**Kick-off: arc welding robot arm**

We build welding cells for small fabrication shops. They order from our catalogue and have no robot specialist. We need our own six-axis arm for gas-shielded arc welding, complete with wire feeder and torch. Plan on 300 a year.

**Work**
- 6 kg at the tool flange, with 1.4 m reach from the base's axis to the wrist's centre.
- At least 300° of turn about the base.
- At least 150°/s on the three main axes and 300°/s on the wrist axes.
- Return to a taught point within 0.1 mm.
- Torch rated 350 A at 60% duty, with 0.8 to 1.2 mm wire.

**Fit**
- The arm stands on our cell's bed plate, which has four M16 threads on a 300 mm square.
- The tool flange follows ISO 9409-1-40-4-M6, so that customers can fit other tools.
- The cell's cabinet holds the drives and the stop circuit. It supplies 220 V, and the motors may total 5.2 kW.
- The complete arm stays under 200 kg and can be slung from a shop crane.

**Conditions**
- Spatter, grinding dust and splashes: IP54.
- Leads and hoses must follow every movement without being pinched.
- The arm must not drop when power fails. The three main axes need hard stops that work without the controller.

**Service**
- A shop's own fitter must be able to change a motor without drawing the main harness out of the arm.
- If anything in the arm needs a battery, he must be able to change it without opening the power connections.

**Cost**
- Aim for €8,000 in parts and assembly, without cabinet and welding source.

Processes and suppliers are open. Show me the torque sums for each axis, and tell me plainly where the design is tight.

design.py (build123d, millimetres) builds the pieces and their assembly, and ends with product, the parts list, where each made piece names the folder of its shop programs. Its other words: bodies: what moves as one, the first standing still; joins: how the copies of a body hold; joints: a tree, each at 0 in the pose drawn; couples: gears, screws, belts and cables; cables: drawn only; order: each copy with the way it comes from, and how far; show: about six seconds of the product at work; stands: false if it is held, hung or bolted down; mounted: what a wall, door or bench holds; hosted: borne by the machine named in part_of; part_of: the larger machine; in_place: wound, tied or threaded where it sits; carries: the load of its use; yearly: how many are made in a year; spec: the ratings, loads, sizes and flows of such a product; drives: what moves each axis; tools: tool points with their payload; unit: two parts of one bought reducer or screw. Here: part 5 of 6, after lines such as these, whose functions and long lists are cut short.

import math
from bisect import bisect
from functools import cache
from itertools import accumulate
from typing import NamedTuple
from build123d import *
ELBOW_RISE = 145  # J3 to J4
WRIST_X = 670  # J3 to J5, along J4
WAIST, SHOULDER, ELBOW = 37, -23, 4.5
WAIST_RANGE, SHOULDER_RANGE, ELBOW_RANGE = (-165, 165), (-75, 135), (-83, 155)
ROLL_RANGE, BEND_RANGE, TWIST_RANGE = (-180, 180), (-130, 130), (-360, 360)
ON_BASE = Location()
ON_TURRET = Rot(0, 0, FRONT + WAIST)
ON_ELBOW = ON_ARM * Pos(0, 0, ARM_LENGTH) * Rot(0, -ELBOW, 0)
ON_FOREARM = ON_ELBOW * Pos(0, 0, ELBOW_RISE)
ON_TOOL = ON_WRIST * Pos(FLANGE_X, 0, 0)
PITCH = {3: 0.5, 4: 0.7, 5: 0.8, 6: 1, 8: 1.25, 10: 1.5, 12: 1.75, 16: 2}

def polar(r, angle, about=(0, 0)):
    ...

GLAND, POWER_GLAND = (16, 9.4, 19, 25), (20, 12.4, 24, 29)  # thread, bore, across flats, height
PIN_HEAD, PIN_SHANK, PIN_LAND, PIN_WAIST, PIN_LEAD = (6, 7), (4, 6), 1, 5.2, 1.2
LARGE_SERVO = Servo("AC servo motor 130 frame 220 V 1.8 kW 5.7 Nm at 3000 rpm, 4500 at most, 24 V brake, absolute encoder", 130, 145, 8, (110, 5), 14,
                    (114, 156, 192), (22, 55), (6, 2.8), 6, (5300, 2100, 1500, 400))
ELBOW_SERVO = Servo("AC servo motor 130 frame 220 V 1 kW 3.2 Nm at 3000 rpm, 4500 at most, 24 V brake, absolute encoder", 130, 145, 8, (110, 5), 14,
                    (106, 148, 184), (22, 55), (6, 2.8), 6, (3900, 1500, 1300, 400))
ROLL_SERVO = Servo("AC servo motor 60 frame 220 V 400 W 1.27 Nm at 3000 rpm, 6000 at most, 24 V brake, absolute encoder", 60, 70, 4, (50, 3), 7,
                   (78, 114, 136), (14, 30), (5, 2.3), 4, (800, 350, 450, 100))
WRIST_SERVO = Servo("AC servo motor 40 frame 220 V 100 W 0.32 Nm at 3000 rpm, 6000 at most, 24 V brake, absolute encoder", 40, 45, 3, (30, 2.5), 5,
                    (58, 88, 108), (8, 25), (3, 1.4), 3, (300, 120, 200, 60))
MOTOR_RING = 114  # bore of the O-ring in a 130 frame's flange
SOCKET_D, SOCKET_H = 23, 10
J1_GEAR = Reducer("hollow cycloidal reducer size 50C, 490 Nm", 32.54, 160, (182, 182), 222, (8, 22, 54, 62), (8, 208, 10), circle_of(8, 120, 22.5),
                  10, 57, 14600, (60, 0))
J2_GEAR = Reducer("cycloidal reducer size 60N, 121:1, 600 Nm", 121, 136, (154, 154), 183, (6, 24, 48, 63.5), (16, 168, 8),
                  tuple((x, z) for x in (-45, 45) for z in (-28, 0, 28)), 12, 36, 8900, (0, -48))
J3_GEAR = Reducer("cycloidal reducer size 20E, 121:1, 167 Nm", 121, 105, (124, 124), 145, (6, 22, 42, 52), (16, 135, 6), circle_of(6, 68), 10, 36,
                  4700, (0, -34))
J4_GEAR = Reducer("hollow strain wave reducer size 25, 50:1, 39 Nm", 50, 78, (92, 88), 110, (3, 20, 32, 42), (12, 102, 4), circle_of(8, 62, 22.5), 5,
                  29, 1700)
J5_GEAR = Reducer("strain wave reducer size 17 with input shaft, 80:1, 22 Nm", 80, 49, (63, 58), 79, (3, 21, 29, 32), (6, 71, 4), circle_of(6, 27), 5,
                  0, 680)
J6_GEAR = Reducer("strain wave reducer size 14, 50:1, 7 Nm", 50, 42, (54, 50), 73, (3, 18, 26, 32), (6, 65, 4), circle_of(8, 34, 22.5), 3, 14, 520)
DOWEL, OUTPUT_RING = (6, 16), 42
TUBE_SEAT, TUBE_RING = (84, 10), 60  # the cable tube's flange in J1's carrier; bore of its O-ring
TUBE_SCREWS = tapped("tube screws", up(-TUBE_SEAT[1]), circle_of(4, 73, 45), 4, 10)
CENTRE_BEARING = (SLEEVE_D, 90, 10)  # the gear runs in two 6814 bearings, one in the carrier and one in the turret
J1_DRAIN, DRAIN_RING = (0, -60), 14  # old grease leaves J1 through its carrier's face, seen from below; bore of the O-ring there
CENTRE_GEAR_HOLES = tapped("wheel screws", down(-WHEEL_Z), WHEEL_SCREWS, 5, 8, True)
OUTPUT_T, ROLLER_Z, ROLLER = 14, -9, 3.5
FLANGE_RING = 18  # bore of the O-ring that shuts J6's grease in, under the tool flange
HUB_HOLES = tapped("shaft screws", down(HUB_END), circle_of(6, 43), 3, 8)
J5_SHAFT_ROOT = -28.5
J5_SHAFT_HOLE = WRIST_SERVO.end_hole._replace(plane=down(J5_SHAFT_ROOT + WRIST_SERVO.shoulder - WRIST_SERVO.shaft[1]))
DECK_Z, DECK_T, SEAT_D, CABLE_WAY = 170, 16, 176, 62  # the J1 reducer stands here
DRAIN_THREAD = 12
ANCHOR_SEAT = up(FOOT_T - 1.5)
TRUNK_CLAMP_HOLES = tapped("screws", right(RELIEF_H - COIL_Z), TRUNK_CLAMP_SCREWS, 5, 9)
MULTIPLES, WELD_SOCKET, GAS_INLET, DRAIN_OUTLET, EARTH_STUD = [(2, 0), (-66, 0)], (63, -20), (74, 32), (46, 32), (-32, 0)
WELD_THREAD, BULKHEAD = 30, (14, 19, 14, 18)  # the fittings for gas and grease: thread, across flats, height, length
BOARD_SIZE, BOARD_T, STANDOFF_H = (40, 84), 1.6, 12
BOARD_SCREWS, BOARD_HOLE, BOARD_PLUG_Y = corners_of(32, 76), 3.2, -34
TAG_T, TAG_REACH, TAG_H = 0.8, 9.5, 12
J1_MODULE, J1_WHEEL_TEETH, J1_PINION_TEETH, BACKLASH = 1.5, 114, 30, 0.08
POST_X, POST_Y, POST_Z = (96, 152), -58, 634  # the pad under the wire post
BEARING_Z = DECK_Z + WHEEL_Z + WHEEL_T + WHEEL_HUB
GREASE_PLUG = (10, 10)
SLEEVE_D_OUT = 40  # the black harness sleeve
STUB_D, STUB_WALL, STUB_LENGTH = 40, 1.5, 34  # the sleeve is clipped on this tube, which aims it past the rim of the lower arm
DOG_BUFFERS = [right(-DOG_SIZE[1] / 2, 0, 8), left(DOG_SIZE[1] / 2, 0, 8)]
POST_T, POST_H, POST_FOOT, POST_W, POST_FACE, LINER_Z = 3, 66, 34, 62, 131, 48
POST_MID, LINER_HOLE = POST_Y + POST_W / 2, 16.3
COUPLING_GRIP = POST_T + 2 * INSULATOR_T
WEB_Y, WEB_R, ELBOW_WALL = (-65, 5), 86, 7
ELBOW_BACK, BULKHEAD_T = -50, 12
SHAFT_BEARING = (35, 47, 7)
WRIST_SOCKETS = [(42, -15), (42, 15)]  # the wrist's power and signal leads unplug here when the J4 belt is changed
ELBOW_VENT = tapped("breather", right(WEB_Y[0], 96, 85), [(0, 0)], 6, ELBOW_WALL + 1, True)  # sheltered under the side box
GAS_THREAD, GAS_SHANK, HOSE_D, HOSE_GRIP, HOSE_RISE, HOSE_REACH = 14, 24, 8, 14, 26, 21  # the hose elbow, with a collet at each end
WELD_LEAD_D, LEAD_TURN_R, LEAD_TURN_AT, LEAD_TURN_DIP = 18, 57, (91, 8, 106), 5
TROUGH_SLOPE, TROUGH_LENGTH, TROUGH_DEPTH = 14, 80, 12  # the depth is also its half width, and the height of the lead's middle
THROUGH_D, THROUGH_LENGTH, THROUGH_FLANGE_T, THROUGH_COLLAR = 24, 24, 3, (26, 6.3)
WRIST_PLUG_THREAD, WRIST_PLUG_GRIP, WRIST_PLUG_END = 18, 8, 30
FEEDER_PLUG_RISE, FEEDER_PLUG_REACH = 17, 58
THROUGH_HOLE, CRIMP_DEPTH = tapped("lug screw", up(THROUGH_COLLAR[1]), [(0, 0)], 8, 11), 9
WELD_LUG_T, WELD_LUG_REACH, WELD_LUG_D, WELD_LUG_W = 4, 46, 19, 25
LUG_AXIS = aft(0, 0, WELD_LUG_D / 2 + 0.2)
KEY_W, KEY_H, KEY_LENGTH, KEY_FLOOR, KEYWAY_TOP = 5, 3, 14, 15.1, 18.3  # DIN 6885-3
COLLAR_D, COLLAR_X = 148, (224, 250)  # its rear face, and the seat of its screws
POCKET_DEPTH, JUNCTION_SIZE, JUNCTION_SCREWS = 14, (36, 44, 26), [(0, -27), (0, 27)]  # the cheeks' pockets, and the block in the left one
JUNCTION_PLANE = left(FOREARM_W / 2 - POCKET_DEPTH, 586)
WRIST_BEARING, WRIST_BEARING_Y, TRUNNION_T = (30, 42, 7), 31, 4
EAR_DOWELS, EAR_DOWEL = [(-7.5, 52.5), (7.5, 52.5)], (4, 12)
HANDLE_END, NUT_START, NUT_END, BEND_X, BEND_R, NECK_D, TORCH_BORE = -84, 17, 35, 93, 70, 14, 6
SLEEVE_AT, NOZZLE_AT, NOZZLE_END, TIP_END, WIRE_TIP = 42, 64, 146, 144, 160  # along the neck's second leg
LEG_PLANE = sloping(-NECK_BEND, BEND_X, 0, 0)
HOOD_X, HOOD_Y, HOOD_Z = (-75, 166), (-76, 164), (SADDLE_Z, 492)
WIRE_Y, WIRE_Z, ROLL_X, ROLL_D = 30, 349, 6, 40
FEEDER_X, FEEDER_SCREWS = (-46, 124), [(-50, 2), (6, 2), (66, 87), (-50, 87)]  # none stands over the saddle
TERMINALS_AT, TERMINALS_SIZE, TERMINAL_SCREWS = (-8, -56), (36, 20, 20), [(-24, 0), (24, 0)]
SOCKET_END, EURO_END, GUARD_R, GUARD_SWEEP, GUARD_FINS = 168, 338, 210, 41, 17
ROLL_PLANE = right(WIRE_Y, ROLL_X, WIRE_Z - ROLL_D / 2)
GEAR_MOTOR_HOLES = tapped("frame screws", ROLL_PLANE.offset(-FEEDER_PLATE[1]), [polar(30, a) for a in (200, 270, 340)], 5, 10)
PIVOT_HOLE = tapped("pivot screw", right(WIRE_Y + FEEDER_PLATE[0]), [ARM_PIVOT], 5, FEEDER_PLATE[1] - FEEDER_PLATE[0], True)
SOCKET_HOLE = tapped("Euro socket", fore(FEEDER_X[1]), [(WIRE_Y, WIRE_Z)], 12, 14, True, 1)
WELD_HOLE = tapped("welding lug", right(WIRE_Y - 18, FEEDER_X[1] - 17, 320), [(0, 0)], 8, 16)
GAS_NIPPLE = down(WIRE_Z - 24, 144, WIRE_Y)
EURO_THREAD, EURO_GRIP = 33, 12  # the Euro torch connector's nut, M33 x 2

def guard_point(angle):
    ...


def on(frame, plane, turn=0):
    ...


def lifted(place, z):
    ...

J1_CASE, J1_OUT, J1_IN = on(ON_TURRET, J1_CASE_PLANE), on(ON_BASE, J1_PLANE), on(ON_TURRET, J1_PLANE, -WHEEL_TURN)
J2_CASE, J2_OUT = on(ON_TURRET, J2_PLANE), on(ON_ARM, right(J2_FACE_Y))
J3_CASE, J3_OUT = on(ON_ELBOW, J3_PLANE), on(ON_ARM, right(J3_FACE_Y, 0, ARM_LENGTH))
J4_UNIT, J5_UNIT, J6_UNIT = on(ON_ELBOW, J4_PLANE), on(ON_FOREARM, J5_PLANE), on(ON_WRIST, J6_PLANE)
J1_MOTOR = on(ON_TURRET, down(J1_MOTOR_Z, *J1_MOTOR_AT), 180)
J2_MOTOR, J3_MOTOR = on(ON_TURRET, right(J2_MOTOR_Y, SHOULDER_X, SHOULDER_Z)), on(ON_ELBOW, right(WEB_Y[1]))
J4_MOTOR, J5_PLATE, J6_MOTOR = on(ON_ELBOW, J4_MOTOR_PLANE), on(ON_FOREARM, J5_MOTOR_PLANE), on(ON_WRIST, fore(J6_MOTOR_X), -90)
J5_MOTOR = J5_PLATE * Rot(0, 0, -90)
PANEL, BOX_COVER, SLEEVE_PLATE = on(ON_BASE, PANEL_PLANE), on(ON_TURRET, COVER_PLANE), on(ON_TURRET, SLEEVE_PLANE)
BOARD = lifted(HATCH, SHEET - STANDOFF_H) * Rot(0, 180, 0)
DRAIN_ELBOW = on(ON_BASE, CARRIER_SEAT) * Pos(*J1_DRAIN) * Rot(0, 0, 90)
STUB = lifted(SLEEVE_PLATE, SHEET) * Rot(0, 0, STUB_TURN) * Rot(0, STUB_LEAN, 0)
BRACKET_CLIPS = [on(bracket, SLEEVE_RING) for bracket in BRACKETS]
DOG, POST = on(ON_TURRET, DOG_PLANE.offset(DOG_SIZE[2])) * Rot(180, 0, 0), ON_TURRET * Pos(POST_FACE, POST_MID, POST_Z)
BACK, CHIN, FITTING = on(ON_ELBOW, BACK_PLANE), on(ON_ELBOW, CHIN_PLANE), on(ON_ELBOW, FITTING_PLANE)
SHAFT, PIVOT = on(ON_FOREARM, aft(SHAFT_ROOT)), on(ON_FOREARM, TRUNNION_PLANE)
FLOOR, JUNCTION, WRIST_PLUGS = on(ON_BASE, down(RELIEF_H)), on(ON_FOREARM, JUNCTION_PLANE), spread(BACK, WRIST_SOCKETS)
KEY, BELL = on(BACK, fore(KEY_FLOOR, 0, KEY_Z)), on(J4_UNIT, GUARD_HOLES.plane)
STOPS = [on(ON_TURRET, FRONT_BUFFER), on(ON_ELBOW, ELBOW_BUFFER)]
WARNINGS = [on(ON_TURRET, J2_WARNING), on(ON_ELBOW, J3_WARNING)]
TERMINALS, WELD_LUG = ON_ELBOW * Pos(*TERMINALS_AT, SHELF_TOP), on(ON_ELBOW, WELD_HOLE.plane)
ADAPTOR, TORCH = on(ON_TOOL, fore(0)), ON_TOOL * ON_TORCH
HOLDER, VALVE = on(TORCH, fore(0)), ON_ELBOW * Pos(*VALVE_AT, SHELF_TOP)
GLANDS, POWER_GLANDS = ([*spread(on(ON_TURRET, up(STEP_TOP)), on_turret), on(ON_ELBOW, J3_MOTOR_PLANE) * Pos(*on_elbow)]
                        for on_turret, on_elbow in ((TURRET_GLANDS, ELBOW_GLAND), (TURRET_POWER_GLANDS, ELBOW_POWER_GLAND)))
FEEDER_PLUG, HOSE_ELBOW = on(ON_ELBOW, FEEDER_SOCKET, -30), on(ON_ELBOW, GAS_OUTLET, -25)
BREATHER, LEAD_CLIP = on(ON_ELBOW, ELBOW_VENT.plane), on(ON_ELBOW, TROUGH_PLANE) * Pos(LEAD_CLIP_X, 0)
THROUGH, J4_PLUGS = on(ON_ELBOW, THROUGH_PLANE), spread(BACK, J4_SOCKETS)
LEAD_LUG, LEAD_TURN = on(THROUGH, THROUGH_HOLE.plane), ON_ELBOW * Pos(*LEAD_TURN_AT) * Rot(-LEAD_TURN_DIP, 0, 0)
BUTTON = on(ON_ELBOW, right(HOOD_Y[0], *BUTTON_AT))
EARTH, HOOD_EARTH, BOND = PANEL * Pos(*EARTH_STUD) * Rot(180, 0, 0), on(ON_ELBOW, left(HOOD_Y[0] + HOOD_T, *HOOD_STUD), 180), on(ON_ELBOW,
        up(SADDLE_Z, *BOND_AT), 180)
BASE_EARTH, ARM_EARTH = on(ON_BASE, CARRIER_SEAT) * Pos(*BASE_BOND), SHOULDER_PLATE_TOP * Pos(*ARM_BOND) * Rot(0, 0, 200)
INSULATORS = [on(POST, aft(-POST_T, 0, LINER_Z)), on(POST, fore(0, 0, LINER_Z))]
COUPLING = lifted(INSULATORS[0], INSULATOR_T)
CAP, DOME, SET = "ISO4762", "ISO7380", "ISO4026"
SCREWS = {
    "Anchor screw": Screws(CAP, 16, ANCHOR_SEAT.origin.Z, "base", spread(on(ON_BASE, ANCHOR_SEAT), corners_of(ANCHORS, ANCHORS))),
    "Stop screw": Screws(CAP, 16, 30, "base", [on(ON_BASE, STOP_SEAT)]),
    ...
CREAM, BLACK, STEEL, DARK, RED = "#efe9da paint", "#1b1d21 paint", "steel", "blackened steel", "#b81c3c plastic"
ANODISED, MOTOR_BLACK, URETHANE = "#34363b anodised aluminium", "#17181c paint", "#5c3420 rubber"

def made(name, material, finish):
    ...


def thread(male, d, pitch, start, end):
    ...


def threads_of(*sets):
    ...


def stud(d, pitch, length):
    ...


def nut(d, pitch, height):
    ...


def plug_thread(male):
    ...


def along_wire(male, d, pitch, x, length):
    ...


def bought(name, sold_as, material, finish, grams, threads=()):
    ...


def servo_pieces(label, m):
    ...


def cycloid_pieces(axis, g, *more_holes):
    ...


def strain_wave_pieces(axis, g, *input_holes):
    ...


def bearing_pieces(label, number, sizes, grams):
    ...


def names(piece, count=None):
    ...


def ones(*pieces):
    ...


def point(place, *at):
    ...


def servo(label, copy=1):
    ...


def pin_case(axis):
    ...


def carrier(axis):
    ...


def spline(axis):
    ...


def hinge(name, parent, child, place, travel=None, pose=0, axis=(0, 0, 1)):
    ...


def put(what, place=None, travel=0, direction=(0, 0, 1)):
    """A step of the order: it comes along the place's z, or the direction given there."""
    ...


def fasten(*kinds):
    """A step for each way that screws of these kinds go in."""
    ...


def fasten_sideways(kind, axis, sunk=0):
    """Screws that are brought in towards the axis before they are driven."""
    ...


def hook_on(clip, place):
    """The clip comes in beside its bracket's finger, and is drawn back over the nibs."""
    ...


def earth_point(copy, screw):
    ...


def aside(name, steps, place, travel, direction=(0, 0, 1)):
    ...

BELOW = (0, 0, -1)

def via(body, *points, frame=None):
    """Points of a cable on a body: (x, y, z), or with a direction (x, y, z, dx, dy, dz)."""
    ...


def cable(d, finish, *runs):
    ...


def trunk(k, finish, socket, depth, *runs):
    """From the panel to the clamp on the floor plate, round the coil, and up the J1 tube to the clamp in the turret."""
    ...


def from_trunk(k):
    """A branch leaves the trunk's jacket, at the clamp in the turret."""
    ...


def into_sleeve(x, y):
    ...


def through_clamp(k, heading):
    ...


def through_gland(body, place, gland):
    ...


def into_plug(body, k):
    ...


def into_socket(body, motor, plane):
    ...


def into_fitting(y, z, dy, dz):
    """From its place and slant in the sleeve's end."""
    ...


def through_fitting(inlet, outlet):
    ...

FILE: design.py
def in_collet(body, elbow):
    """Out of a push-in elbow."""
    return via(body, (HOSE_GRIP - HOSE_REACH, 0, HOSE_RISE, -1, 0, 0), (-HOSE_REACH, 0, HOSE_RISE, -1, 0, 0), frame=elbow)


def at_lug(lug, heading):
    return via("elbow", (-WELD_LUG_REACH, 0, LUG_AXIS.origin.Z, heading, 0, 0), frame=lug)


def at_junction(end, z, heading):
    """At the rear (-1) or the front (1) of the forearm's connector block."""
    x, y, _ = JUNCTION_PLANE.origin
    return via("forearm", (x + end * JUNCTION_SIZE[0] / 2, y + 20, z, heading, 0, 0))


def into_rear_socket(place):
    return via("elbow", (0, 0, -BULKHEAD_T, 0, 0, 1), frame=place)


def j4_lead(k, slant, *points):
    """One of the J4 motor's own leads: along the motor, out through the corner of its way, and round to its plug under the rear cover."""
    return [*via("elbow", (0, 0, -0.5, *slant), frame=on(J4_MOTOR, ROLL_SERVO.sockets[k])), *via("elbow", *points),
            *via("elbow", (0, 0, WRIST_PLUG_END, 0, 0, -1), frame=J4_PLUGS[k])]


def through_j4(k, y, lane):
    """From a wrist plug, round under the rear cover, and forward through the guard tube to the forearm's block."""
    (out, high), x = WRIST_SOCKETS[k], ELBOW_BACK - WRIST_PLUG_END
    z, r = math.copysign(y, high), out / 2 + y
    return [*via("elbow", (x, -out - y, ELBOW_RISE + high, -1, 0, 0), (x - r, -out / 2, ELBOW_RISE + (high + z) / 2, 0, 1, (z - high) / out),
                 (x, y, ELBOW_RISE + z, 1, 0, 0)),
            *via("forearm", (COLLAR_X[0] + 20, y, z, 1, 0, 0), (335, 12, lane), (385, 45, lane), (425, 64, lane), (475, 72, lane, 1, 0, 0)),
            *at_junction(-1, lane, 1)]


def to_j5(z, socket, *bend):
    return [*at_junction(-1, z, -1), *via("forearm", (510, 72, z, -1, 0, 0), *bend), *into_socket("forearm", J5_MOTOR, socket)]


def to_trunnion(z, *turn):
    """One loose turn about J5, under the left cover, takes up its swing."""
    return [*at_junction(1, z, 1), *via("forearm", *turn, frame=ON_FOREARM * Pos(WRIST_X, 0, 0))]


def earth_tag(body, place, heading):
    return via(body, (-TAG_REACH, 0, TAG_H - 2, 0, 0, heading), frame=place)


POWER, SIGNAL, GAS, GREY, GREEN = "black rubber", "#c4424a plastic", "#2a48c8 plastic", "#8d9099 plastic", "#7fb030 plastic"
FEEDER = "two-roll wire feeder, 24 V 80 W gear motor with encoder, Euro socket"
TORCH_UNIT, TORCH_LEAD = "robot MIG torch 350 A, air-cooled, 35 degree neck", "torch cable 350 A with Euro plug"
GAS_VALVE = "solenoid gas valve 24 V 4 W"
BODIES = {
    "base": [],
    "turret": [*ones("Turret", "J1 case ring", "Centre bearing outer", "Tube seal", "Stop dog", "Rear buffer", "Stop bush", "Stop sleeve",
                     "Harness clamp", "Box cover", "Sleeve plate", "Sleeve stub", "Sleeve clip", "Wire post", "Liner coupling", "Coupling nut",
                     "J2 case ring"),
               *pin_case("J1"), *pin_case("J2"), *servo("Main"), *servo("Main", 2), *names("Motor ring", 2), *names("Motor plug", 4),
               *names("Dog buffer", 2), *names("Gland", 2), *names("Power gland", 2), *names("Liner insulator", 2),
               "Warning plate-1"],
    "lower arm": [*ones("Lower arm", "Shoulder plate", "Elbow plate", "Stop block"), *carrier("J2"), *carrier("J3"), *names("Output ring", 2),
                  "Diamond pin-2", "Diamond pin-3", *names("Sleeve bracket", 2), *names("Sleeve clamp", 2), "Earth washer-5", "Earth lug-5"],
    "elbow": [*ones("Elbow housing", "J3 case ring", "Chin cover", "Chin gasket", "Rear cover", "Rear gasket", "Wrist socket", "Wrist plug",
                    "Wrist signal socket", "Wrist signal plug", "J4 socket", "J4 plug", "J4 signal socket", "J4 signal plug", "Guard bell",
                    "Shaft guard", "Feeder socket", "Breather", "Feed-through", "Lead lug", "Lug boot", "Lead clip",
                    "Sleeve fitting", "Feeder plug", "Hose elbow", "Shaft bearing outer", "J4 motor plate", "J4 belt", "Shelf", "Hood",
                    "Liner grommet", "Hose grommet", "Inching button", "Button nut", "Hood corner", "Feeder terminals", "Welding lug", "Feeder frame",
                    "Feeder motor", "Pressure arm", "Euro socket", "Euro plug", "Cable guard", "Gas valve", "Valve coil"),
              *pin_case("J3"), *servo("J3"), *servo("J4"), *spline("J4"), *names("J4 washer", 4), *names("Shelf washer", 4), "Motor ring-3",
              "Motor plug-5", "Motor plug-6", "Gland-3", "Power gland-3", "Stop bush-2", "Stop sleeve-2", *names("Earth washer", 3)[1:],
              *names("Earth lug", 3)[1:], "Earth nut-2", "Warning plate-2"],
    "forearm": [*ones("Forearm", "J4 flexspline", "J4 flange", "Guard tube", "J5 motor plate", "J5 belt", "Trunnion", "Trunnion bush",
                      "Wrist bearing inner", "Wrist connector"),
                *names("Side cover", 2), *names("Side gasket", 2), *servo("Wrist"), *spline("J5"), *names("J5 washer", 4), "Dowel-1"],
    "wrist": [*ones("Wrist body", "J5 flexspline", "Wrist bearing outer", "Lead clamp", "J6 motor plate", "Wrist cap"), *servo("Wrist", 2),
              *spline("J6")],
    "flange": [*ones("Tool flange", "J6 flexspline", "Flange ring", "Torch adaptor", "Torch crank", "Torch spacer", "Torch holder", "Clamp cap",
                     "Torch body", "Neck nut", "Swan neck", "Nozzle insulator", "Nozzle holder", "Gas nozzle", "Contact tip"), "Dowel-2",
               *names("Crank dowel", 2)],
    "J1 centre gear": [*ones("J1 centre gear", "J1 wheel"), *names("Centre bearing inner", 2)],
    "J1 rotor": ones("Main rotor", "J1 pinion", "End washer"),
    "J2 rotor": ["Main rotor-2", "J2 input gear-1"],
    "J3 rotor": ones("J3 rotor", "J3 input gear"),
    "J4 input": ones("J4 wave generator", "J4 shaft", "Shaft bearing inner", "J4 key", "J4 pulley"),
    "J4 rotor": ones("J4 rotor", "J4 motor pulley", "J4 pulley flange"),
    "J5 input": ["J5 wave generator-1", "J5 pulley-2", "J5 pulley flange-2"],
    "J5 rotor": ones("Wrist rotor", "J5 pulley", "J5 pulley flange"),
    "J6 rotor": ["Wrist rotor-2", "J6 wave generator-1"],
    "feed roll": ["Feed roll-1"],
}
BODIES["base"] = [*ones("Base", "Cable tube", "Diamond pin"), *carrier("J1"), "Centre bearing outer-2"]

product = {
    "name": "Six-axis arc welding robot",
    "yearly": 300,
    "pieces": {
        **made("Base", "cast iron", BLACK), **made("Turret", "ductile iron", CREAM),
        **{k: v for name in ("Lower arm", "Elbow housing", "Rear cover", "Forearm", "Side cover", "Wrist body")
           for k, v in made(name, "aluminium A356", CREAM).items()},
        **made("Connector panel", "mild steel S235", BLACK), **made("Floor plate", "steel DC01", BLACK),
        **made("Battery board", "FR4", "green plastic"), **made("Battery cover", "steel DC01", BLACK),
        **made("Battery gasket", "rubber NBR", "black rubber"), **made("Cable bush", "acetal (POM)", "white plastic"),
        **made("Cable tube", "steel C45", STEEL), **made("J1 wheel", "case-hardening steel 16MnCr5", STEEL),
        **made("J1 pinion", "case-hardening steel 16MnCr5", STEEL), **made("End washer", "mild steel S235", DARK),
        **made("Stop dog", "steel C45", DARK), **made("Box cover", "steel DC01", CREAM), **made("Sleeve plate", "steel DC01", BLACK),
        **made("Sleeve stub", "mild steel S235", BLACK), **made("Wire post", "mild steel S235", BLACK),
        **made("Liner insulator", "acetal (POM)", "black plastic"), **made("Sleeve bracket", "mild steel S235", BLACK),
        **made("Shoulder plate", "structural steel S355", DARK), **made("Elbow plate", "structural steel S355", DARK),
        **made("Warning plate", "steel DC01", "#f2b600 paint"),
        **made("Chin cover", "steel DC01", CREAM), **made("Stop bush", "alloy steel 42CrMo4", DARK), **made("Stop block", "steel C45", DARK),
        **made("Panel gasket", "foam", "black foam"), **made("Chin gasket", "foam", "black foam"),
        **made("Rear gasket", "rubber NBR", "black rubber"), **made("Side gasket", "rubber NBR", "black rubber"),
        **made("J4 shaft", "steel C45", STEEL), **made("J4 pulley", "aluminium 6061-T6", "aluminium"),
        **made("J4 motor pulley", "aluminium 6061-T6", "aluminium"), **made("J4 pulley flange", "steel DC01", "zinc steel"),
        **made("J4 motor plate", "mild steel S235", "zinc steel"), **made("J4 flange", "aluminium 7075-T6", BLACK),
        **{k: v for name in ("Guard tube", "Guard bell", "Shaft guard") for k, v in made(name, "aluminium 6061-T6", "aluminium").items()},
        **made("J5 motor plate", "mild steel S235", "zinc steel"), **made("J5 pulley", "aluminium 6061-T6", "aluminium"),
        **made("J5 pulley flange", "steel DC01", "zinc steel"), **made("Trunnion", "steel C45", DARK),
        **made("J6 motor plate", "aluminium 6061-T6", "aluminium"), **made("Wrist cap", "aluminium 6061-T6", CREAM),
        **made("Tool flange", "steel C45", DARK),
        **{k: v for name in ("Torch adaptor", "Torch crank", "Torch holder", "Clamp cap")
           for k, v in made(name, "aluminium 6061-T6", ANODISED).items()}, **made("Torch spacer", "steel C45", DARK),
        **made("Shelf", "phenolic laminate", "#d9a520 plastic"), **made("Hood", "stainless steel 304", "#d2d2d2 stainless steel"),
        **made("Hood corner", "aluminium 6061-T6", "aluminium"),
        **servo_pieces("Main", LARGE_SERVO), **servo_pieces("J3", ELBOW_SERVO), **servo_pieces("J4", ROLL_SERVO),
        **servo_pieces("Wrist", WRIST_SERVO),
        **cycloid_pieces("J1", J1_GEAR, TUBE_SCREWS), **cycloid_pieces("J2", J2_GEAR), **cycloid_pieces("J3", J3_GEAR),
        **bought("J1 centre gear", J1_GEAR.name, "steel", STEEL, 750, threads_of(CENTRE_GEAR_HOLES)),
        **bought("J2 input gear", J2_GEAR.name, "steel", STEEL, 270), **bought("J3 input gear", J3_GEAR.name, "steel", STEEL, 270),
        **strain_wave_pieces("J4", J4_GEAR, HUB_HOLES), **strain_wave_pieces("J5", J5_GEAR, J5_SHAFT_HOLE), **strain_wave_pieces("J6", J6_GEAR),
        **bearing_pieces("Centre", 6814, CENTRE_BEARING, 140), **bearing_pieces("Shaft", 6807, SHAFT_BEARING, 30),
        **bearing_pieces("Wrist", 6806, WRIST_BEARING, 26),
        **bought("J4 belt", "timing belt HTD 250-5M-9", "rubber CR", "black rubber", 9),
        **bought("J5 belt", "timing belt HTD 580-5M-9", "rubber CR", "black rubber", 21),
        **bought("Tube seal", "shaft seal 56x72x8", "rubber NBR", "black rubber", 18),
        "Motor ring": {"bought": f"ORING {MOTOR_RING}x2", "material": "rubber NBR"},
        "Output ring": {"bought": f"ORING {OUTPUT_RING}x2", "material": "rubber NBR"},
        "Tube ring": {"bought": f"ORING {TUBE_RING}x2", "material": "rubber NBR"},
        "Flange ring": {"bought": f"ORING {FLANGE_RING}x2", "material": "rubber NBR"},
        "Drain ring": {"bought": f"ORING {DRAIN_RING}x2", "material": "rubber NBR"},
        "Crank dowel": {"bought": f"ISO2338 {EAR_DOWEL[0]}x{EAR_DOWEL[1]}"},
        **bought("J4 key", f"parallel key DIN 6885 {KEY_W}x{KEY_H}x{KEY_LENGTH}", "steel", STEEL, 1.5),
        **bought("Diamond pin", f"diamond locating pin DIN 6321 C {PIN_HEAD[0]}x{PIN_HEAD[1]}, hardened and ground", "steel", STEEL, 1.5),
        "Dowel": {"bought": f"ISO2338 {DOWEL[0]}x{DOWEL[1]}"}, "Standoff": {"bought": f"STANDOFF M3x{STANDOFF_H}"},
        "Gland": {"bought": f"GLAND M{GLAND[0]}", "finish": "black plastic"},
        **bought("Power gland", "cable gland M20x1.5 for 7 to 13 mm", "PA6", "black plastic", 11, stud(POWER_GLAND[0], 1.5, 8)),
        "J4 washer": {"bought": "ISO7089 M5"}, "J5 washer": {"bought": "ISO7089 M4"}, "Shelf washer": {"bought": "ISO7089 M6"},
        "Earth nut": {"bought": "ISO4032 M5"},
        **bought("Earth washer", "serrated lock washer DIN 6798 M5", "spring steel", "zinc steel", 0.4),
        **bought("Earth lug", "angled ring lug M5, 2.5 mm2", "copper", "zinc steel", 2),
        **bought("Liner grommet", "grommet for a 22 mm hole", "rubber EPDM", "black rubber", 3),
        **bought("Hose grommet", "grommet for a 44 mm hole", "rubber EPDM", "black rubber", 6),
        **bought("Harness clamp", "split cable clamp insert 56 mm, four cables", "rubber NBR", "black rubber", 26),
        **bought("Trunk clamp", "split cable clamp block, four cables", "PA6", "black plastic", 45, threads_of(TRUNK_CLAMP_HOLES)),
        **bought("Sleeve clip", "worm-drive hose clip 32-50", "stainless steel 304", DARK, 22),
        **bought("Sleeve clamp", "worm-drive hose clip 32-50", "stainless steel 304", DARK, 22),
        **bought("Trunnion bush", "flanged polymer bush 18x20x30", "PA6", "white plastic", 2.5),
        **bought("Lead clamp", "split cable clamp insert 38 mm, two cables", "rubber NBR", "black rubber", 6),
        **bought("Dog buffer", "urethane buffer 14x10 M4", "TPU", URETHANE, 3, stud(4, 0.7, 4)),
        **bought("Rear buffer", "urethane buffer 16x8 M5", "TPU", URETHANE, 4.5, stud(5, 0.8, 6)),
        **bought("Stop sleeve", "urethane sleeve 22x18x24", "TPU", URETHANE, 4),
        **bought("Motor plug", "keyed angle plug M23", "zinc", "black plastic", 90, nut(SOCKET_D, 1, SOCKET_H)),
        **bought("Power socket", "heavy-duty connector size 10B, 42 poles and earth, 250 V 10 A", "aluminium", "grey paint", 190),
        **bought("Signal socket", "heavy-duty connector size 10B, 42 poles and earth, 250 V 10 A, keyed differently", "aluminium", "grey paint", 190),
        **bought("Welding socket", "insulated welding panel socket 70-95, 500 A", "brass", "black plastic", 150, stud(WELD_THREAD, 1.5, 24)),
        **bought("Welding socket nut", "locknut M30x1.5", "PA6", "black plastic", 4, nut(WELD_THREAD, 1.5, 6)),
        **bought("Gas inlet", "bulkhead push-in fitting 8 mm", "brass", "chrome", 32, stud(14, 1, 18)),
        **bought("Gas inlet nut", "locknut M14x1", "brass", "chrome", 5, nut(14, 1, 4)),
        **bought("Drain outlet", "bulkhead fitting 8 mm to M10", "brass", "chrome", 30,
                 [*stud(14, 1, 18), thread(False, GREASE_PLUG[0], 1.5, (0, 0, BULKHEAD[2]), (0, 0, 1))]),
        **bought("Drain outlet nut", "locknut M14x1", "brass", "chrome", 5, nut(14, 1, 4)),
        **bought("Drain elbow", "push-in elbow 8 mm M12x1.5", "brass", "chrome", 30, stud(DRAIN_THREAD, 1.5, 9)),
        **bought("Liner coupling", "wire liner quick coupling M12x1", "brass", DARK, 42, stud(12, 1, COUPLING_GRIP + 6)),
        **bought("Coupling nut", "locknut M12x1", "steel", DARK, 4, nut(12, 1, 4)),
        **bought("Sleeve fitting", "split flanged 90 degree conduit fitting 40 mm", "PA6-GF30 V0", "black plastic", 70),
        **{k: v for label, poles, amps, key in (("Wrist", 14, 5, "A"), ("Wrist signal", 14, 5, "B"), ("J4", 7, 10, "C"), ("J4 signal", 9, 5, "D"))
           for k, v in {
            **bought(f"{label} socket", f"circular socket M20, {poles} poles, 250 V {amps} A, keyed {key}", "zinc", "chrome", 40,
                     [*stud(20, 1.5, BULKHEAD_T), plug_thread(True)]),
            **bought(f"{label} plug", f"circular plug, {poles} poles, 250 V {amps} A, keyed {key}", "zinc", "chrome", 45,
                     [plug_thread(False)])}.items()},
        **bought("Wrist connector", "connector block with four keyed plugs, 250 V 5 A", "PA6-GF30 V0", "black plastic", 45),
        **bought("Feeder terminals", "plug-in terminal block, 12 poles, 24 V 8 A", "PA6-GF30 V0", "grey plastic", 30),
        **bought("Welding lug", "tubular cable lug M8, 95 mm2", "copper", "copper", 65),
        **bought("Feeder socket", "sealed flange socket, 12 poles, 24 V 5 A, keyed", "zinc", "chrome", 35, [plug_thread(True)]),
        **bought("Feeder plug", "keyed angle plug, 12 poles, 24 V 5 A", "zinc", "chrome", 70, [plug_thread(False)]),
        **bought("Hose elbow", "bulkhead push-in elbow M14x1.5, 8 mm at both ends", "brass", "#2a48c8 plastic", 40, stud(GAS_THREAD, 1.5, GAS_SHANK)),
        **bought("Breather", "screw-in membrane vent M6, IP67", "PA6", "#d8d2c4 plastic", 0.5, stud(ELBOW_VENT.d, 1, ELBOW_WALL)),
        **bought("Feed-through", "sealed, insulated feed-through terminal 400 A, crimp barrel 95 mm2 to M8", "copper", "black plastic", 60,
                 threads_of(THROUGH_HOLE)),
        **bought("Lead lug", "tubular cable lug M8, 95 mm2, with shrink sleeve", "copper", "#8d9099 plastic", 65),
        **bought("Lug boot", "terminal boot for 95 mm2", "rubber EPDM", "black rubber", 9),
        **bought("Lead clip", "rubber-lined P-clip DIN 3016 18 mm", "steel", "black rubber", 9),
        **bought("Inching button", "push button 22 mm, 24 V 2 A", "stainless steel 304", "chrome", 70, stud(22, 1, 14)),
        **bought("Button nut", "locknut M22x1", "brass", "chrome", 7, nut(22, 1, 4)),
        **bought("Feeder frame", FEEDER, "aluminium", "#3a3c40 paint", 1150, threads_of(PIVOT_HOLE, SOCKET_HOLE, WELD_HOLE)),
        **bought("Feeder motor", FEEDER, "steel", MOTOR_BLACK, 1900, threads_of(GEAR_MOTOR_HOLES)),
        **bought("Feed roll", FEEDER, "steel", STEEL, 160), **bought("Pressure arm", FEEDER, "aluminium", "aluminium", 190),
        **bought("Euro socket", FEEDER, "brass", DARK, 230,
                 [along_wire(True, SOCKET_HOLE.d, 1, FEEDER_X[1], 2 - SOCKET_HOLE.depth), along_wire(True, EURO_THREAD, 2, SOCKET_END, -EURO_GRIP)]),
        **bought("Euro plug", TORCH_LEAD, "PA6", RED, 380, [along_wire(False, EURO_THREAD, 2, SOCKET_END - EURO_GRIP, EURO_GRIP)]),
        **bought("Cable guard", TORCH_LEAD, "rubber", "black rubber", 90),
        **bought("Gas valve", GAS_VALVE, "brass", DARK, 90), **bought("Valve coil", GAS_VALVE, "PA6", RED, 60),
        **bought("Torch body", TORCH_UNIT, "PA6-GF30", "#2c2d31 plastic", 420), **bought("Neck nut", TORCH_UNIT, "brass", "brass", 60),
        **bought("Swan neck", TORCH_UNIT, "copper", "black rubber", 170),
        **bought("Nozzle insulator", TORCH_UNIT, "bakelite", "#a8322c plastic", 4), **bought("Nozzle holder", TORCH_UNIT, "brass", "brass", 26),
        **bought("Gas nozzle", TORCH_UNIT, "copper", "chrome", 100), **bought("Contact tip", TORCH_UNIT, "copper", "copper", 20),
        **{name: {"bought": f"{s.standard} M{s.size}x{s.length}",
                  "finish": "stainless steel" if s.standard == DOME else "zinc steel" if name in ("Cover screw", "Collar screw",
                          "Cap screw", "J2 output screw") else DARK} for name, s in SCREWS.items()},
        "Anchor screw": {"bought": "anchor screw M16 with cap head", "material": "steel", "finish": DARK, "grams": 70,
                         "threads": stud(16, PITCH[16], ANCHOR_SEAT.origin.Z), "hosted": True},  # into the cell's bed plate
    },
    "bodies": {body: [*members, *(copy for kind, s in SCREWS.items() if s.body == body for copy in names(kind))] for body, members in BODIES.items()},
    "joins": [
        *[[standoff, "Battery cover-1", "press"] for standoff in names("Standoff", 4)],
        *[[pin, seat, "press"] for pin, seat in zip(names("Diamond pin", 3), ones("Base", "Lower arm", "Lower arm"))],
        *[[dowel, seat, "press"] for dowel, seat in zip(names("Dowel", 2), ones("J4 flange", "Tool flange"))],
        *[[sleeve, bush, "press"] for sleeve, bush in zip(names("Stop sleeve", 2), names("Stop bush", 2))],
        *[[dowel, "Torch adaptor-1", "press"] for dowel in names("Crank dowel", 2)],
        ["Sleeve stub-1", "Sleeve plate-1", "weld"], ["Sleeve clip-1", "Sleeve stub-1", "clamp"],
        *[[clip, bracket, "clamp"] for clip, bracket in zip(names("Sleeve clamp", 2), names("Sleeve bracket", 2))],
        ["Harness clamp-1", "Turret-1", "press"], ["Lead clamp-1", "Wrist body-1", "press"], ["Tube seal-1", "Turret-1", "press"],
        ["Guard tube-1", "J4 flange-1", "press"], ["Trunnion bush-1", "Trunnion-1", "press"],
        ["Shaft guard-1", "Guard bell-1", "press"], ["Lug boot-1", "Feed-through-1", "press"], ["Lug boot-1", "Lead lug-1", "press"],
        # Each ball bearing is pressed on the ring that turns against its load; the other ring floats
        *[[inner, "J1 centre gear-1", "press"] for inner in names("Centre bearing inner", 2)], ["Shaft bearing inner-1", "J4 shaft-1", "press"],
        ["Wrist bearing outer-1", "Wrist body-1", "press"],
        ["Torch body-1", "Torch holder-1", "clamp"], ["Torch body-1", "Clamp cap-1", "clamp"],
    ],
    # The hard stops stand 1 to 4 degrees past the ranges. J3 stops before the hood would meet the shoulder; the bare arm, without feeder,
    # hood and stop block, goes on to 170. Where two axes together would bring hood or torch against the robot, the controller holds
    #   J3 under J2 + 175, and under 140 until J2 is 70 forward: the hood stays 30 mm from turret, motors and leads;
    #   J5 within 70 each way, for any J4 and J6: the torch and 70 mm of its cable stay 40 mm from the forearm and the cable guard;
    #     it frees the rest of J5's range only where the wrist bends away from the torch's crank, with J6 within 90 of straight away;
    #   J4 and J6 together within 180 each way, which is what the torch cable's slack allows.
    "joints": [
        hinge("J1", "base", "turret", lifted(ON_TURRET, DECK_Z + 35), WAIST_RANGE, WAIST),
        hinge("J2", "turret", "lower arm", lifted(J2_CASE, -30), SHOULDER_RANGE, SHOULDER, BELOW),
        hinge("J3", "lower arm", "elbow", lifted(J3_CASE, -30), ELBOW_RANGE, ELBOW),
        hinge("J4", "elbow", "forearm", lifted(J4_UNIT, ROLLER_Z), ROLL_RANGE),
        hinge("J5", "forearm", "wrist", lifted(J5_UNIT, ROLLER_Z), BEND_RANGE),
        hinge("J6", "wrist", "flange", lifted(J6_UNIT, ROLLER_Z), TWIST_RANGE),
        hinge("J1 centre gear", "turret", "J1 centre gear", lifted(ON_TURRET, BEARING_Z + 5)),
        hinge("J1 rotor", "turret", "J1 rotor", J1_MOTOR, axis=BELOW),
        hinge("J2 rotor", "turret", "J2 rotor", J2_MOTOR, axis=BELOW),
        hinge("J3 rotor", "elbow", "J3 rotor", J3_MOTOR),
        hinge("J4 input", "elbow", "J4 input", lifted(J4_UNIT, -J4_GEAR.stages[3] + 2)),
        hinge("J4 rotor", "elbow", "J4 rotor", J4_MOTOR, axis=BELOW),
        hinge("J5 input", "forearm", "J5 input", lifted(J5_UNIT, J5_SHAFT_ROOT + 1)),
        hinge("J5 rotor", "forearm", "J5 rotor", J5_MOTOR, axis=BELOW),
        hinge("J6 rotor", "wrist", "J6 rotor", J6_MOTOR),
        hinge("wire feed", "elbow", "feed roll", on(ON_ELBOW, ROLL_PLANE.offset(-16)), axis=BELOW),
    ],
    "couples": [
        {"follows": "J1 centre gear", "drive": "J1", "ratio": -J1_GEAR.ratio, "between": ones("J1 centre gear", "J1 carrier"), "unit": True},
        {"follows": "J1 rotor", "drive": "J1 centre gear", "ratio": -J1_WHEEL_TEETH / J1_PINION_TEETH, "between": ones("J1 pinion", "J1 wheel")},
        {"follows": "J2 rotor", "drive": "J2", "ratio": J2_GEAR.ratio, "between": ones("J2 input gear", "J2 carrier"), "unit": True},
        {"follows": "J3 rotor", "drive": "J3", "ratio": -J3_GEAR.ratio, "between": ones("J3 input gear", "J3 carrier"), "unit": True},
        {"follows": "J4 input", "drive": "J4", "ratio": -J4_GEAR.ratio, "between": ones("J4 wave generator", "J4 flexspline"), "unit": True},
        {"follows": "J4 rotor", "drive": "J4 input", "between": ones("J4 motor pulley", "J4 pulley"), "belt": "J4 belt-1"},
        {"follows": "J5 input", "drive": "J5", "ratio": -J5_GEAR.ratio, "between": ones("J5 wave generator", "J5 flexspline"), "unit": True},
        {"follows": "J5 rotor", "drive": "J5 input", "between": names("J5 pulley", 2), "belt": "J5 belt-1"},
        {"follows": "J6 rotor", "drive": "J6", "ratio": -J6_GEAR.ratio, "between": ones("J6 wave generator", "J6 flexspline"), "unit": True},
    ],
    # Each rating is the lesser of the reducer's and the motor's times the ratio at 70 to 80% efficiency.
    # At top speed the motors turn 3600, 3500, 3700, 4400, 4800 and 5000 rpm; the feed roll then gives 20 m of wire a minute.
    "drives": [
        {"joint": "J1", "by": ["Main stator-1", "Main rotor-1"], "rated": 490, "peak": 1225, "speed": 175, "brake": True},
        {"joint": "J2", "by": ["Main stator-2", "Main rotor-2"], "rated": 550, "peak": 1500, "speed": 175, "brake": True},
        {"joint": "J3", "by": ["J3 stator-1", "J3 rotor-1"], "rated": 167, "peak": 412, "speed": 185, "brake": True},
        {"joint": "J4", "by": ["J4 stator-1", "J4 rotor-1"], "rated": 39, "peak": 98, "speed": 330, "brake": True},
        {"joint": "J5", "by": ["Wrist stator-1", "Wrist rotor-1"], "rated": 18, "peak": 43, "speed": 360, "brake": True},
        {"joint": "J6", "by": ["Wrist stator-2", "Wrist rotor-2"], "rated": 7, "peak": 23, "speed": 600, "brake": True},
        {"joint": "wire feed", "by": ["Feeder motor-1", "Feed roll-1"], "rated": 3, "peak": 6, "speed": 950, "brake": False},
    ],
    "tools": [{"on": "Tool flange-1", "at": point(ON_TOOL), "payload_kg": 6}],
    # The cabinet and the welding source are left out; every rail ends at the base's panel.
    # The harness is unbroken from there to the motors' plugs and the elbow's sockets. Its trunks lose their jackets at the clamp in the turret,
    # and their cores go on in screened braids. It is pulled in with crimped contacts only; plugs, the split clamps and the split fitting go on
    # afterwards. In the elbow no lead bends tighter than three diameters, and a standing guard keeps all of them off the J4 shaft.
    #   Motor rail: 220 V through the cabinet's 32 A breaker to six three-phase drivers, each with its own overload and short-circuit trip.
    #     Peak 25 A on J1 and J2 (2.5 mm2, three pins a phase), 15 A on J3 (1.5 mm2, two pins), 7.5 A on J4 (0.5 mm2), 3.3 A on J5 and J6 (0.3 mm2).
    #     Power socket, power trunk, then each axis's black lead; J3 to J6 by the sleeve, J4 also by its socket and plug under the rear cover,
    #     J5 and J6 also by the wrist socket and the forearm's block.
    #     The drivers also trip on a jump in torque, which is what stops the arm when the torch collides.
    #   Brake rail: 24 V 3.2 A from six brake outputs (0.8 A on J1 to J3, 0.3 A on J4, 0.25 A on J5 and J6), a pair in each black lead.
    #     The cabinet's two-channel stop circuit drops this rail, the motor rail and the arc.
    #   Earth: from the power socket to the panel's stud and to the base, and by a core of each black lead to its motor and link.
    #     The lower arm, which carries no motor, and the hood have leads of their own.
    #   Encoder rail: 5 V 0.9 A and six serial channels, from the drivers' inputs. Signal socket, signal trunk, then each axis's red lead;
    #     J3 to J6 by the sleeve, J4 also by its signal socket and plug, J5 and J6 also by the wrist's signal socket and the forearm's block.
    #   Back-up rail: 3.6 V 0.3 mA from the battery board's cell, through a fuse and a diode for each encoder, joined to the signal socket.
    #   Feeder rail: 24 V 4 A from the welding source to the feeder's motor, its encoder, the gas valve and the inching button.
    #     Signal socket and trunk, sleeve, feeder plug, terminal block. The nozzle's touch-sensing lead goes back the same way.
    #   Welding current: 350 A at 60% duty in 95 mm2, which sheds 16 W a metre on average. Welding socket and trunk, sleeve, feed-through,
    #     grey lead with a lug at each end, feeder, torch cable, contact tip; it returns through the work. The feed-through's body, the lug's boot,
    #     the shelf, the torch's body and the two insulators in the wire post keep it, and the live wire, from the arm.
    #   Shielding gas: inlet, gas trunk, sleeve, bulkhead elbow, blue hose, valve, Euro socket, torch cable, nozzle.
    "cables": [
        trunk(0, POWER, MULTIPLES[0], 22, via("base", (-19, 139, 72), (-92, 101, 43))),  # the trunks: power, signal, welding current, gas
        trunk(1, SIGNAL, MULTIPLES[1], 22, via("base", (50, 133, 84), (-7, 110, 72), (-73, 94, 45))),
        trunk(2, GREY, WELD_SOCKET, 20, via("base", (-61, 131, 38)), via("turret", (-2, -12, 373), (-2, -83, 395)), into_sleeve(-4, -7)),
        trunk(3, GAS, GAS_INLET, 14, via("base", (-59, 115, 106), (-56, 92, 58)), via("turret", (-28, 10, 351), (-58, -35, 347), (-21, -104, 356)),
              into_sleeve(11, -6)),
        cable(14, POWER, from_trunk(0), via("turret", (2, -33, 355), (21, -99, 379)), into_sleeve(-3, 10)),  # power, to the sleeve
        cable(10, SIGNAL, from_trunk(1), via("turret", (-23, -24, 358), (-5, -93, 373)), into_sleeve(10, 5)),  # signals, to the sleeve
        # J1's old grease
        cable(HOSE_D, "white plastic", in_collet("base", DRAIN_ELBOW), via("base", (-24, 134, 120)),
              via("base", (*DRAIN_OUTLET, -14, 0, 0, 1), frame=PANEL)),
        # Battery lead, long enough to lift the cover off
        cable(4, SIGNAL, via("base", (0, BOARD_PLUG_Y, BOARD_T, 0, 0, 1), frame=BOARD), via("base", (73, 152, 40), (38, 128, 24), (29, 150, 48)),
              via("base", (MULTIPLES[1][0], -24, -22, 0, 0, 1), frame=PANEL)),
        # Panel's earth
        cable(3, GREEN, earth_tag("base", EARTH, 1), via("base", (34, 170, 92), (12, 164, 102)),
              via("base", (MULTIPLES[0][0] - 6, 24, -22, 0, 0, 1), frame=PANEL)),
        # Base's earth
        cable(3, GREEN, earth_tag("base", BASE_EARTH, 1), via("base", (-64, 30, 122), (-20, 100, 108)),
              via("base", (MULTIPLES[0][0] + 6, 24, -22, 0, 0, 1), frame=PANEL)),
        # J1 power and brake
        cable(12, POWER, from_trunk(0), via("turret", (-22, -25, 389)), through_gland("turret", POWER_GLANDS[0], POWER_GLAND),
              via("turret", (-31, 9, 558), (-46, 139, 568)), into_plug("turret", 0)),

        # J1 encoder
        cable(7, SIGNAL, from_trunk(1), via("turret", (-24, 0, 390)), through_gland("turret", GLANDS[0], GLAND),
              via("turret", (-32, 37, 540), (-36, 132, 557)), into_plug("turret", 1)),
        # J2 power and brake
        cable(12, POWER, from_trunk(0), via("turret", (16, -8, 371)), through_gland("turret", POWER_GLANDS[1], POWER_GLAND),
              via("turret", (30, 13, 572), (90, 30, 616), (130, 62, 612)), into_plug("turret", 2)),
        # J2 encoder
        cable(7, SIGNAL, from_trunk(1), via("turret", (11, -36, 392)), through_gland("turret", GLANDS[1], GLAND),
              via("turret", (34, -4, 557), (93, 33, 603), (112, 79, 604), (101, 137, 588)), into_plug("turret", 3)),
        # The harness to the elbow: held in both recesses, with a free loop at each joint. The sleeve is slack, and each lead bends alone in it
        cable(SLEEVE_D_OUT, "#232326 rubber", via("turret", (0, 0, STUB_LENGTH, 0, 0, 1), frame=STUB), via("turret", (170, -175, 420)),
              via("lower arm", (23, -172, -62), (41, -163, -32), (42, -154, -5)), through_clamp(0, 1),
              via("lower arm", (0, -119, 140, 0, 0, 1), (0, -116, 260, 0, 0, 1), (0, -116, 440, 0, 0, 1)), through_clamp(1, -1),
              via("lower arm", (-3, -134, 531), (-37, -164, 597)), via("elbow", (-35, -163, 81), (-17, -149, 118), (25, -125, 138)),
              into_fitting(0, 0, 0, 0)),
        # Lower arm's earth, into the sleeve
        cable(3, GREEN, earth_tag("lower arm", ARM_EARTH, 1), via("lower arm", (1, -126, 50, 0.45, -1, 0.55))),
        # The harness's welding lead, to the feed-through
        cable(WELD_LEAD_D, GREY, into_fitting(-2, 10, 0.05, -0.25), via("elbow", (106, -99.5, 137, 0.71, 1, -0.03), (131, -43, 120, 0.64, 1, -0.73)),
              via("elbow", *((*polar(LEAD_TURN_R, a), 0, *polar(1, a + 90), 0) for a in range(0, 181, 20)), frame=LEAD_TURN),
              via("elbow", *((0, 0, z - THROUGH_LENGTH, 0, 0, 1) for z in (0, CRIMP_DEPTH)), frame=THROUGH)),
        # J3 power and brake
        cable(11, POWER, through_fitting((-10.5, -2.5, 0.1, -0.25), (-2.5, -10.5, 0.3, -0.15)),
              via("elbow", (109, -57, 114, 0.25, 0.75, -1), (109, -44, 48, -0.05, 0.25, -1), (108, -28, 25, 0, 1, -0.7)),
              through_gland("elbow", POWER_GLANDS[2], POWER_GLAND), via("elbow", (113, 95, 28), (97, 119, 45)), into_plug("elbow", 4)),
        # J3 encoder
        cable(7, SIGNAL, through_fitting((-13.5, 6, -0.1, -0.15), (7, -16, 0.4, -0.25)), via("elbow", (129, -43, 87, 0.2, 0.25, -1)),
              through_gland("elbow", GLANDS[2], GLAND), via("elbow", (99, 81, 82), (85, 97, 89)), into_plug("elbow", 5)),
        # J4 power and brake: to its socket, and from the motor to its plug
        cable(7, POWER, through_fitting((7, 0, 0.05, -0.1), (-2, 1, 0.05, -0.45)), via("elbow", (87, -33, 143, -1, 0.8, 0.95)),
              into_rear_socket(J4_PLUGS[0])),
        cable(7, POWER, j4_lead(0, (-0.4, 0.4, 1), (-9, 34, 191, -1, -0.6, -0.25), (-47, 29, 181, -1, 0.25, 0.15),
                                (-101, 25, 184, -0.85, -1, 0), (-102, -14, 185, 0.75, -1, 0.1))),
        # J4 encoder, likewise
        cable(5, SIGNAL, through_fitting((9, 6, 0.1, 0.1), (10.5, 14, 0.05, 0)), via("elbow", (14, -5, 186, -1, 0.35, 0.25)),
              into_rear_socket(J4_PLUGS[1])),
        cable(5, SIGNAL, j4_lead(1, (-0.3, 0.3, 1), (27, 34, 192.5, -1, -0.4, 0), (-46, 26.5, 187.5, -1, 0.45, 0.2),
                                 (-94, 49, 189, -1, -0.45, -0.1), (-107, 29, 190, 0, -1, 0.05))),
        # J5 and J6 power and brakes
        cable(9, POWER, through_fitting((0, -3.5, 0.05, -0.45), (-10, -1.5, 0.15, -0.1)), via("elbow", (70, -35, 130, -1, 0.95, -0.25)),
              into_rear_socket(WRIST_PLUGS[0])),
        # J5 and J6 encoders
        cable(7, SIGNAL, through_fitting((10.5, -7, -0.25, -0.15), (-7.5, 8.5, 0.25, 0.15)), via("elbow", (-5, -38, 160, -1, -0.2, 0)),
              into_rear_socket(WRIST_PLUGS[1])),
        cable(6, POWER, through_j4(0, 3.2, -3)),  # J5 and J6 through J4
        cable(6, POWER, through_j4(0, -3.2, -9.5)),
        cable(5, SIGNAL, through_j4(1, 3.2, 3)),
        cable(5, SIGNAL, through_j4(1, -3.2, 8.5)),
        cable(6, POWER, to_j5(-17, WRIST_SERVO.sockets[0], (487, 58, -16), (481, 18, -12))),  # J5 power and brake
        cable(5, SIGNAL, to_j5(16, WRIST_SERVO.sockets[1], (479, 59, 10))),  # J5 encoder
        # J6 power and brake
        cable(6, POWER, to_trunnion(-3, (10, 75, -34), (35, 69, 12), (22, 72, 29), (1, 74, 23), (-6, 60, 1)), via("wrist", (-4, 32, -1, 0, -1, 0)),
              into_socket("wrist", J6_MOTOR, WRIST_SERVO.sockets[0])),
        # J6 encoder
        cable(5, SIGNAL, to_trunnion(4, (20, 69, -19), (25, 71, 20), (9, 83, 26), (-3, 85, 10), (-2, 70, -3)),
              via("wrist", (-1, 40, 5.5, 0, -1, 0), (-17, 24, 7, -1, 0, 0), (-40, 23.5, 3, -1, 0, -0.1)),
              via("wrist", (0, 0, 1, 0, -1, -1), frame=on(J6_MOTOR, WRIST_SERVO.sockets[1]))),
        # To the feeder socket
        cable(6, POWER, through_fitting((10, 11.5, -0.05, 0.15), (16, 7.5, 0.2, -0.1)),
              via("elbow", (105, -31, 168, -1, 0.15, 1), (79, -69, 192, -0.05, -1, 0)), via("elbow", (0, 0, -9, 0, 0, 1), frame=FEEDER_PLUG)),
        # Gas, into the hose elbow's inner collet
        cable(HOSE_D, GAS, through_fitting((14, 2, 0.05, -0.05), (3.5, 7, 0.1, -0.4)),
              via("elbow", (90, -26, 155, -0.1, 0.95, 1), (97, -16, 183, 0.6, -0.1, 1), (112, -27, 199, 0.85, -1, 0.45)),
              via("elbow", *((0, 0, z - GAS_SHANK, 0, 0, 1) for z in (0, HOSE_GRIP)), frame=HOSE_ELBOW)),
        # Gas hose; it and the control lead turn in under the shelf, out of the lower arm's sweep
        cable(HOSE_D, GAS, in_collet("elbow", HOSE_ELBOW),
              via("elbow", (29, -111, 236), (-19, -78, 239), (-79, -76, 230), (-106, -75, 204), (-154, -72, 147), (-190, -52, 157), (-185, -30, 218),
                  (-112, -37, 304), (HOOD_X[0], -33, 307, 1, 0.05, -0.15), (-17, -35, 304)), via("elbow", (-24, 0, 12, 1, 0, 0), frame=VALVE)),
        # Feeder control
        cable(9, GREY, via("elbow", (-FEEDER_PLUG_REACH, 0, FEEDER_PLUG_RISE, -1, 0, 0), frame=FEEDER_PLUG),
              via("elbow", (7, -121, 228), (-31, -52, 230), (-115, -43, 235), (-161, -54, 168), (-186, -45, 151), (-208, -30, 155), (-233, 8, 208),
                  (-157, -3, 314), (HOOD_X[0], -39, 296, 1, -0.5, -0.15)),
              via("elbow", (-TERMINALS_SIZE[0] / 2, 0, 14, 1, 0, -0.2), frame=TERMINALS)),
        # Welding current, from the feed-through to the feeder
        cable(WELD_LEAD_D, GREY, at_lug(LEAD_LUG, -1), via("elbow", (0, 0, TROUGH_DEPTH, -1, 0, 0), frame=LEAD_CLIP),
              via("elbow", (-48, -70, 91, -1, 0, -0.1), (-103, -65, 94, -1, 0.2, 0.25), (-150, -49, 114, -1, 0.5, 0.65),
                  (-192, -25, 171, -0.3, 0.25, 1), (-157, -18, 269, 1, -0.1, 0.65), (HOOD_X[0], -21, 296, 1, 0, 0.45)), at_lug(WELD_LUG, 1)),
        # Valve to Euro socket
        cable(8, "white plastic", via("elbow", (19, 0, 12, 1, 0, 0), frame=VALVE), via("elbow", (191, -5, 271), (169, 34, 286)),
              via("elbow", (0, 0, 0, 0, 0, -1), frame=on(ON_ELBOW, GAS_NIPPLE))),
        # The nozzle's touch-sensing lead
        cable(8, POWER, via("elbow", (224, WIRE_Y, WIRE_Z - 21, 0.3, -0.2, -1), (248, 12, 280), (239, -21, 268), (211, -38, 293), (174, -32, 330),
                  (110, -31, 347), (16, -50, 327)), via("elbow", (0, 0, TERMINALS_SIZE[2], 0, 0, -1), frame=TERMINALS)),
        # Inching button
        cable(4, POWER, via("elbow", (0, 0, -34, 0, 0, -1), frame=BUTTON), via("elbow", (35, -23, 319), (8, -42, 303)),
              via("elbow", (10, 0, TERMINALS_SIZE[2], 0, 0, -1), frame=TERMINALS)),
        # Valve coil
        cable(4, POWER, via("elbow", (-13, 0, 32, -1, 0, 0), frame=VALVE), via("elbow", (100, -32, 292), (56, -52, 282)),
              via("elbow", (TERMINALS_SIZE[0] / 2, 0, 13, -1, 0, 0), frame=TERMINALS)),
        # Feeder motor and its encoder
        cable(6, POWER, via("elbow", (-10, 0, TERMINALS_SIZE[2], 0, 0, 1), frame=TERMINALS),
              via("elbow", (-32, -42, 318), (-58, 0, 326), (-64, 56, 326), (ROLL_X - 48, WIRE_Y + 53, 329, 1, 0.3, 0))),
        cable(3, GREEN, earth_tag("elbow", HOOD_EARTH, 1), via("elbow", (110, -46, 298)), earth_tag("elbow", BOND, -1)),  # hood's earth
        # Torch cable
        cable(20, POWER, via("elbow", (*guard_point(GUARD_SWEEP), polar(1, -10 - GUARD_SWEEP)[0], 0, polar(1, -10 - GUARD_SWEEP)[1])),
              via("forearm", (506, 60, 85), (564, 116, 37), (650, 127, 2)),
              via("flange", (-32, 111, 8), (8, 92, 52), (15, 85, 111), (5, 51, 178), (34, 17, 208)),
              via("flange", (HANDLE_END, 0, 0, 1, 0, 0), frame=TORCH)),
        # Wire liner
        cable(8, "#1d2a3c plastic", via("elbow", (FEEDER_X[0] - 16, WIRE_Y, WIRE_Z, -1, 0, 0), (-130, WIRE_Y, 341), (-210, WIRE_Y, 312)),
              via("turret", (-539, 30, 1014), (-586, 25, 907), (-592, 20, 826), (-558, 10, 745), (-478, 0, 689), (-368, -10, 660), (-243, -20, 663),
                  (-100, POST_MID, POST_Z + LINER_Z - 1)), via("turret", (0, 0, 24, 0, 0, -1), frame=COUPLING)),
        cable(1.2, "copper", via("flange", (0, 0, TIP_END - 20, 0, 0, 1), (0, 0, WIRE_TIP, 0, 0, 1), frame=on(TORCH, LEG_PLANE))),  # welding wire
    ],
    "order": [
        put("Base-1"), put(ones("Diamond pin", "Cable bush"), ON_BASE, 20), *fasten("Stop screw", "Deck plug"),
        *aside("turret", [
            put("Turret-1"), put("Harness clamp-1", J1_CASE, 110), put("Tube seal-1", J1_CASE, 70),
            *aside("J1 reducer", [
                put([*pin_case("J1"), *carrier("J1")]), {"put": ["J1 case ring-1"], "in_place": "opened"},
                *aside("centre gear", [put("J1 centre gear-1"), put(["Centre bearing inner-2", "Centre bearing outer-2"], J1_OUT, 15),
                                       put("J1 wheel-1", ON_BASE, 40), *fasten("Wheel screw"),
                                       put(ones("Centre bearing inner", "Centre bearing outer"), ON_BASE, 15)], ON_BASE, 25),
                put(ones("Tube ring", "Drain ring"), J1_OUT, 15),
                put("Cable tube-1", J1_OUT, 140), *fasten("Tube screw")], J1_CASE, 90),
            *fasten("J1 case screw"),
            *aside("stop dog", [put("Stop dog-1"), *[put(name, on(DOG, plane), 8) for name, plane in zip(names("Dog buffer", 2), DOG_BUFFERS)]], DOG,
                   30, BELOW), *fasten_sideways("Dog screw", ON_TURRET, 3)], ON_BASE, 80),
        *fasten("J1 carrier screw"), put("Drain elbow-1", DRAIN_ELBOW, 12), *earth_point(4, "Base earth screw"),
        *aside("floor", [put("Floor plate-1"), put("Trunk clamp-1", ON_BASE, 10), *fasten("Trunk clamp screw")], FLOOR, 60), *fasten("Floor screw"),
        *fasten_sideways("Anchor screw", ON_BASE, 2),
        put([*names("Gland", 2), *names("Power gland", 2)], ON_BASE, 12), put("Rear buffer-1", ON_BASE, 10), put("Stop bush-1", STOPS[0], 25),
        *fasten("J2 stop screw"),
        put("Stop sleeve-1", STOPS[0], 25), *fasten("Turret plug"),
        *aside("J1 motor", [put([*servo("Main"), "Main rotor-1"]), put("Motor ring-1", J1_MOTOR, 60), put("J1 pinion-1", J1_MOTOR, 55),
                            put("End washer-1", J1_MOTOR, 5), *fasten("J1 pinion screw")], ON_BASE, 80), *fasten("J1 motor screw"),
        *aside("J2 reducer", [put([*pin_case("J2"), *carrier("J2"), "J2 input gear-1"]), {"put": ["J2 case ring-1"], "in_place": "opened"}], J2_CASE,
               90), *fasten("J2 case screw"),
        put("Warning plate-1", WARNINGS[0], 15), *fasten("J2 warning screw"),
        *aside("J2 motor", [put([*servo("Main", 2), "Main rotor-2"]), put("Motor ring-2", J2_MOTOR, 60)], J2_MOTOR, 65, BELOW),
        *fasten("J2 motor screw", "J2 input screw"),
        put("Wire post-1", ON_BASE, 10), *fasten("Post screw"),
        *[put(name, place, 5) for name, place in zip(names("Liner insulator", 2), INSULATORS)],
        put("Liner coupling-1", COUPLING, 18), put("Coupling nut-1", COUPLING, 10, BELOW),
        *aside("sleeve plate", [put("Sleeve plate-1"), put("Sleeve stub-1", SLEEVE_PLATE, 5), put("Sleeve clip-1", STUB, 15)], SLEEVE_PLATE, 10),
        *fasten("Sleeve plate screw"),
        put("Output ring-1", J2_OUT, 5),
        *aside("lower arm", [put("Lower arm-1"), put(names("Diamond pin", 3)[1:], J2_OUT, 20, BELOW)], J2_OUT, 30),
        put("Shoulder plate-1", J2_OUT, 60), *fasten("J2 output screw"),
        *aside("elbow", [
            put("Elbow housing-1"), put(["Gland-3", "Power gland-3"], J3_MOTOR, 12, BELOW), put("Stop bush-2", STOPS[1], 25),
            *fasten("J3 stop screw", "Elbow plug"), put("Stop sleeve-2", STOPS[1], 25), put("Breather-1", BREATHER, 10),
            put(ones("Wrist socket", "Wrist signal socket", "J4 socket", "J4 signal socket"), BACK, 15),
            *aside("J3 reducer", [put([*pin_case("J3"), *carrier("J3"), "J3 input gear-1"]), {"put": ["J3 case ring-1"], "in_place": "opened"}],
                   J3_CASE, 80), *fasten("J3 case screw"),
            put("Warning plate-2", WARNINGS[1], 15), *fasten("J3 warning screw"),
            *aside("J3 motor", [put([*servo("J3"), "J3 rotor-1"]), put("Motor ring-3", J3_MOTOR, 60)], J3_MOTOR, 120, BELOW),
            *fasten("J3 motor screw", "J3 input screw"), put("Output ring-2", J3_OUT, 5),
            *aside("J4 reducer", [put([*spline("J4"), *ones("J4 flexspline", "J4 wave generator")]), put("J4 shaft-1", SHAFT, 10),
                                  *fasten("Shaft screw"),
                                  *aside("shaft guard", [put("Guard bell-1"), put("Shaft guard-1", BELL, 15)], BELL, 250), *fasten("Bell screw"),
                                  put(ones("Shaft bearing inner", "Shaft bearing outer"), BACK, 45)],  # it goes on warm, without force
                   J4_UNIT, 310), *fasten("J4 case screw"),
            *aside("J4 motor", [put([*servo("J4"), "J4 rotor-1"]), put("J4 motor plate-1", J4_MOTOR, 35), *fasten("J4 motor screw"),
                                put("J4 motor pulley-1", J4_MOTOR, 30)], J4_MOTOR, 145),
            put(names("J4 washer", 4), J4_MOTOR, 5), *fasten("J4 plate screw"), put("J4 key-1", KEY, 4), put("J4 pulley-1", BACK, 35),
            *fasten("J4 set screw"),
            put("J4 belt-1", BACK, 15), put("J4 pulley flange-1", BACK, 5), *fasten("J4 pulley screw"),
            *aside("J4 flange", [put("J4 flange-1"), put("Guard tube-1", J4_UNIT, 25, BELOW), put("Dowel-1", J4_UNIT, 12)], J4_UNIT, 310),
            *fasten("J4 output screw")], J3_OUT, 60, BELOW),
        put("Elbow plate-1", J3_OUT, 60), *fasten("J3 output screw", "Arm plug"), *earth_point(5, "Arm earth screw"),
        put(names("Sleeve bracket", 2), J3_OUT, 60), *fasten("Sleeve clamp screw"),
        *[hook_on(name, place) for name, place in zip(names("Sleeve clamp", 2), BRACKET_CLIPS)],
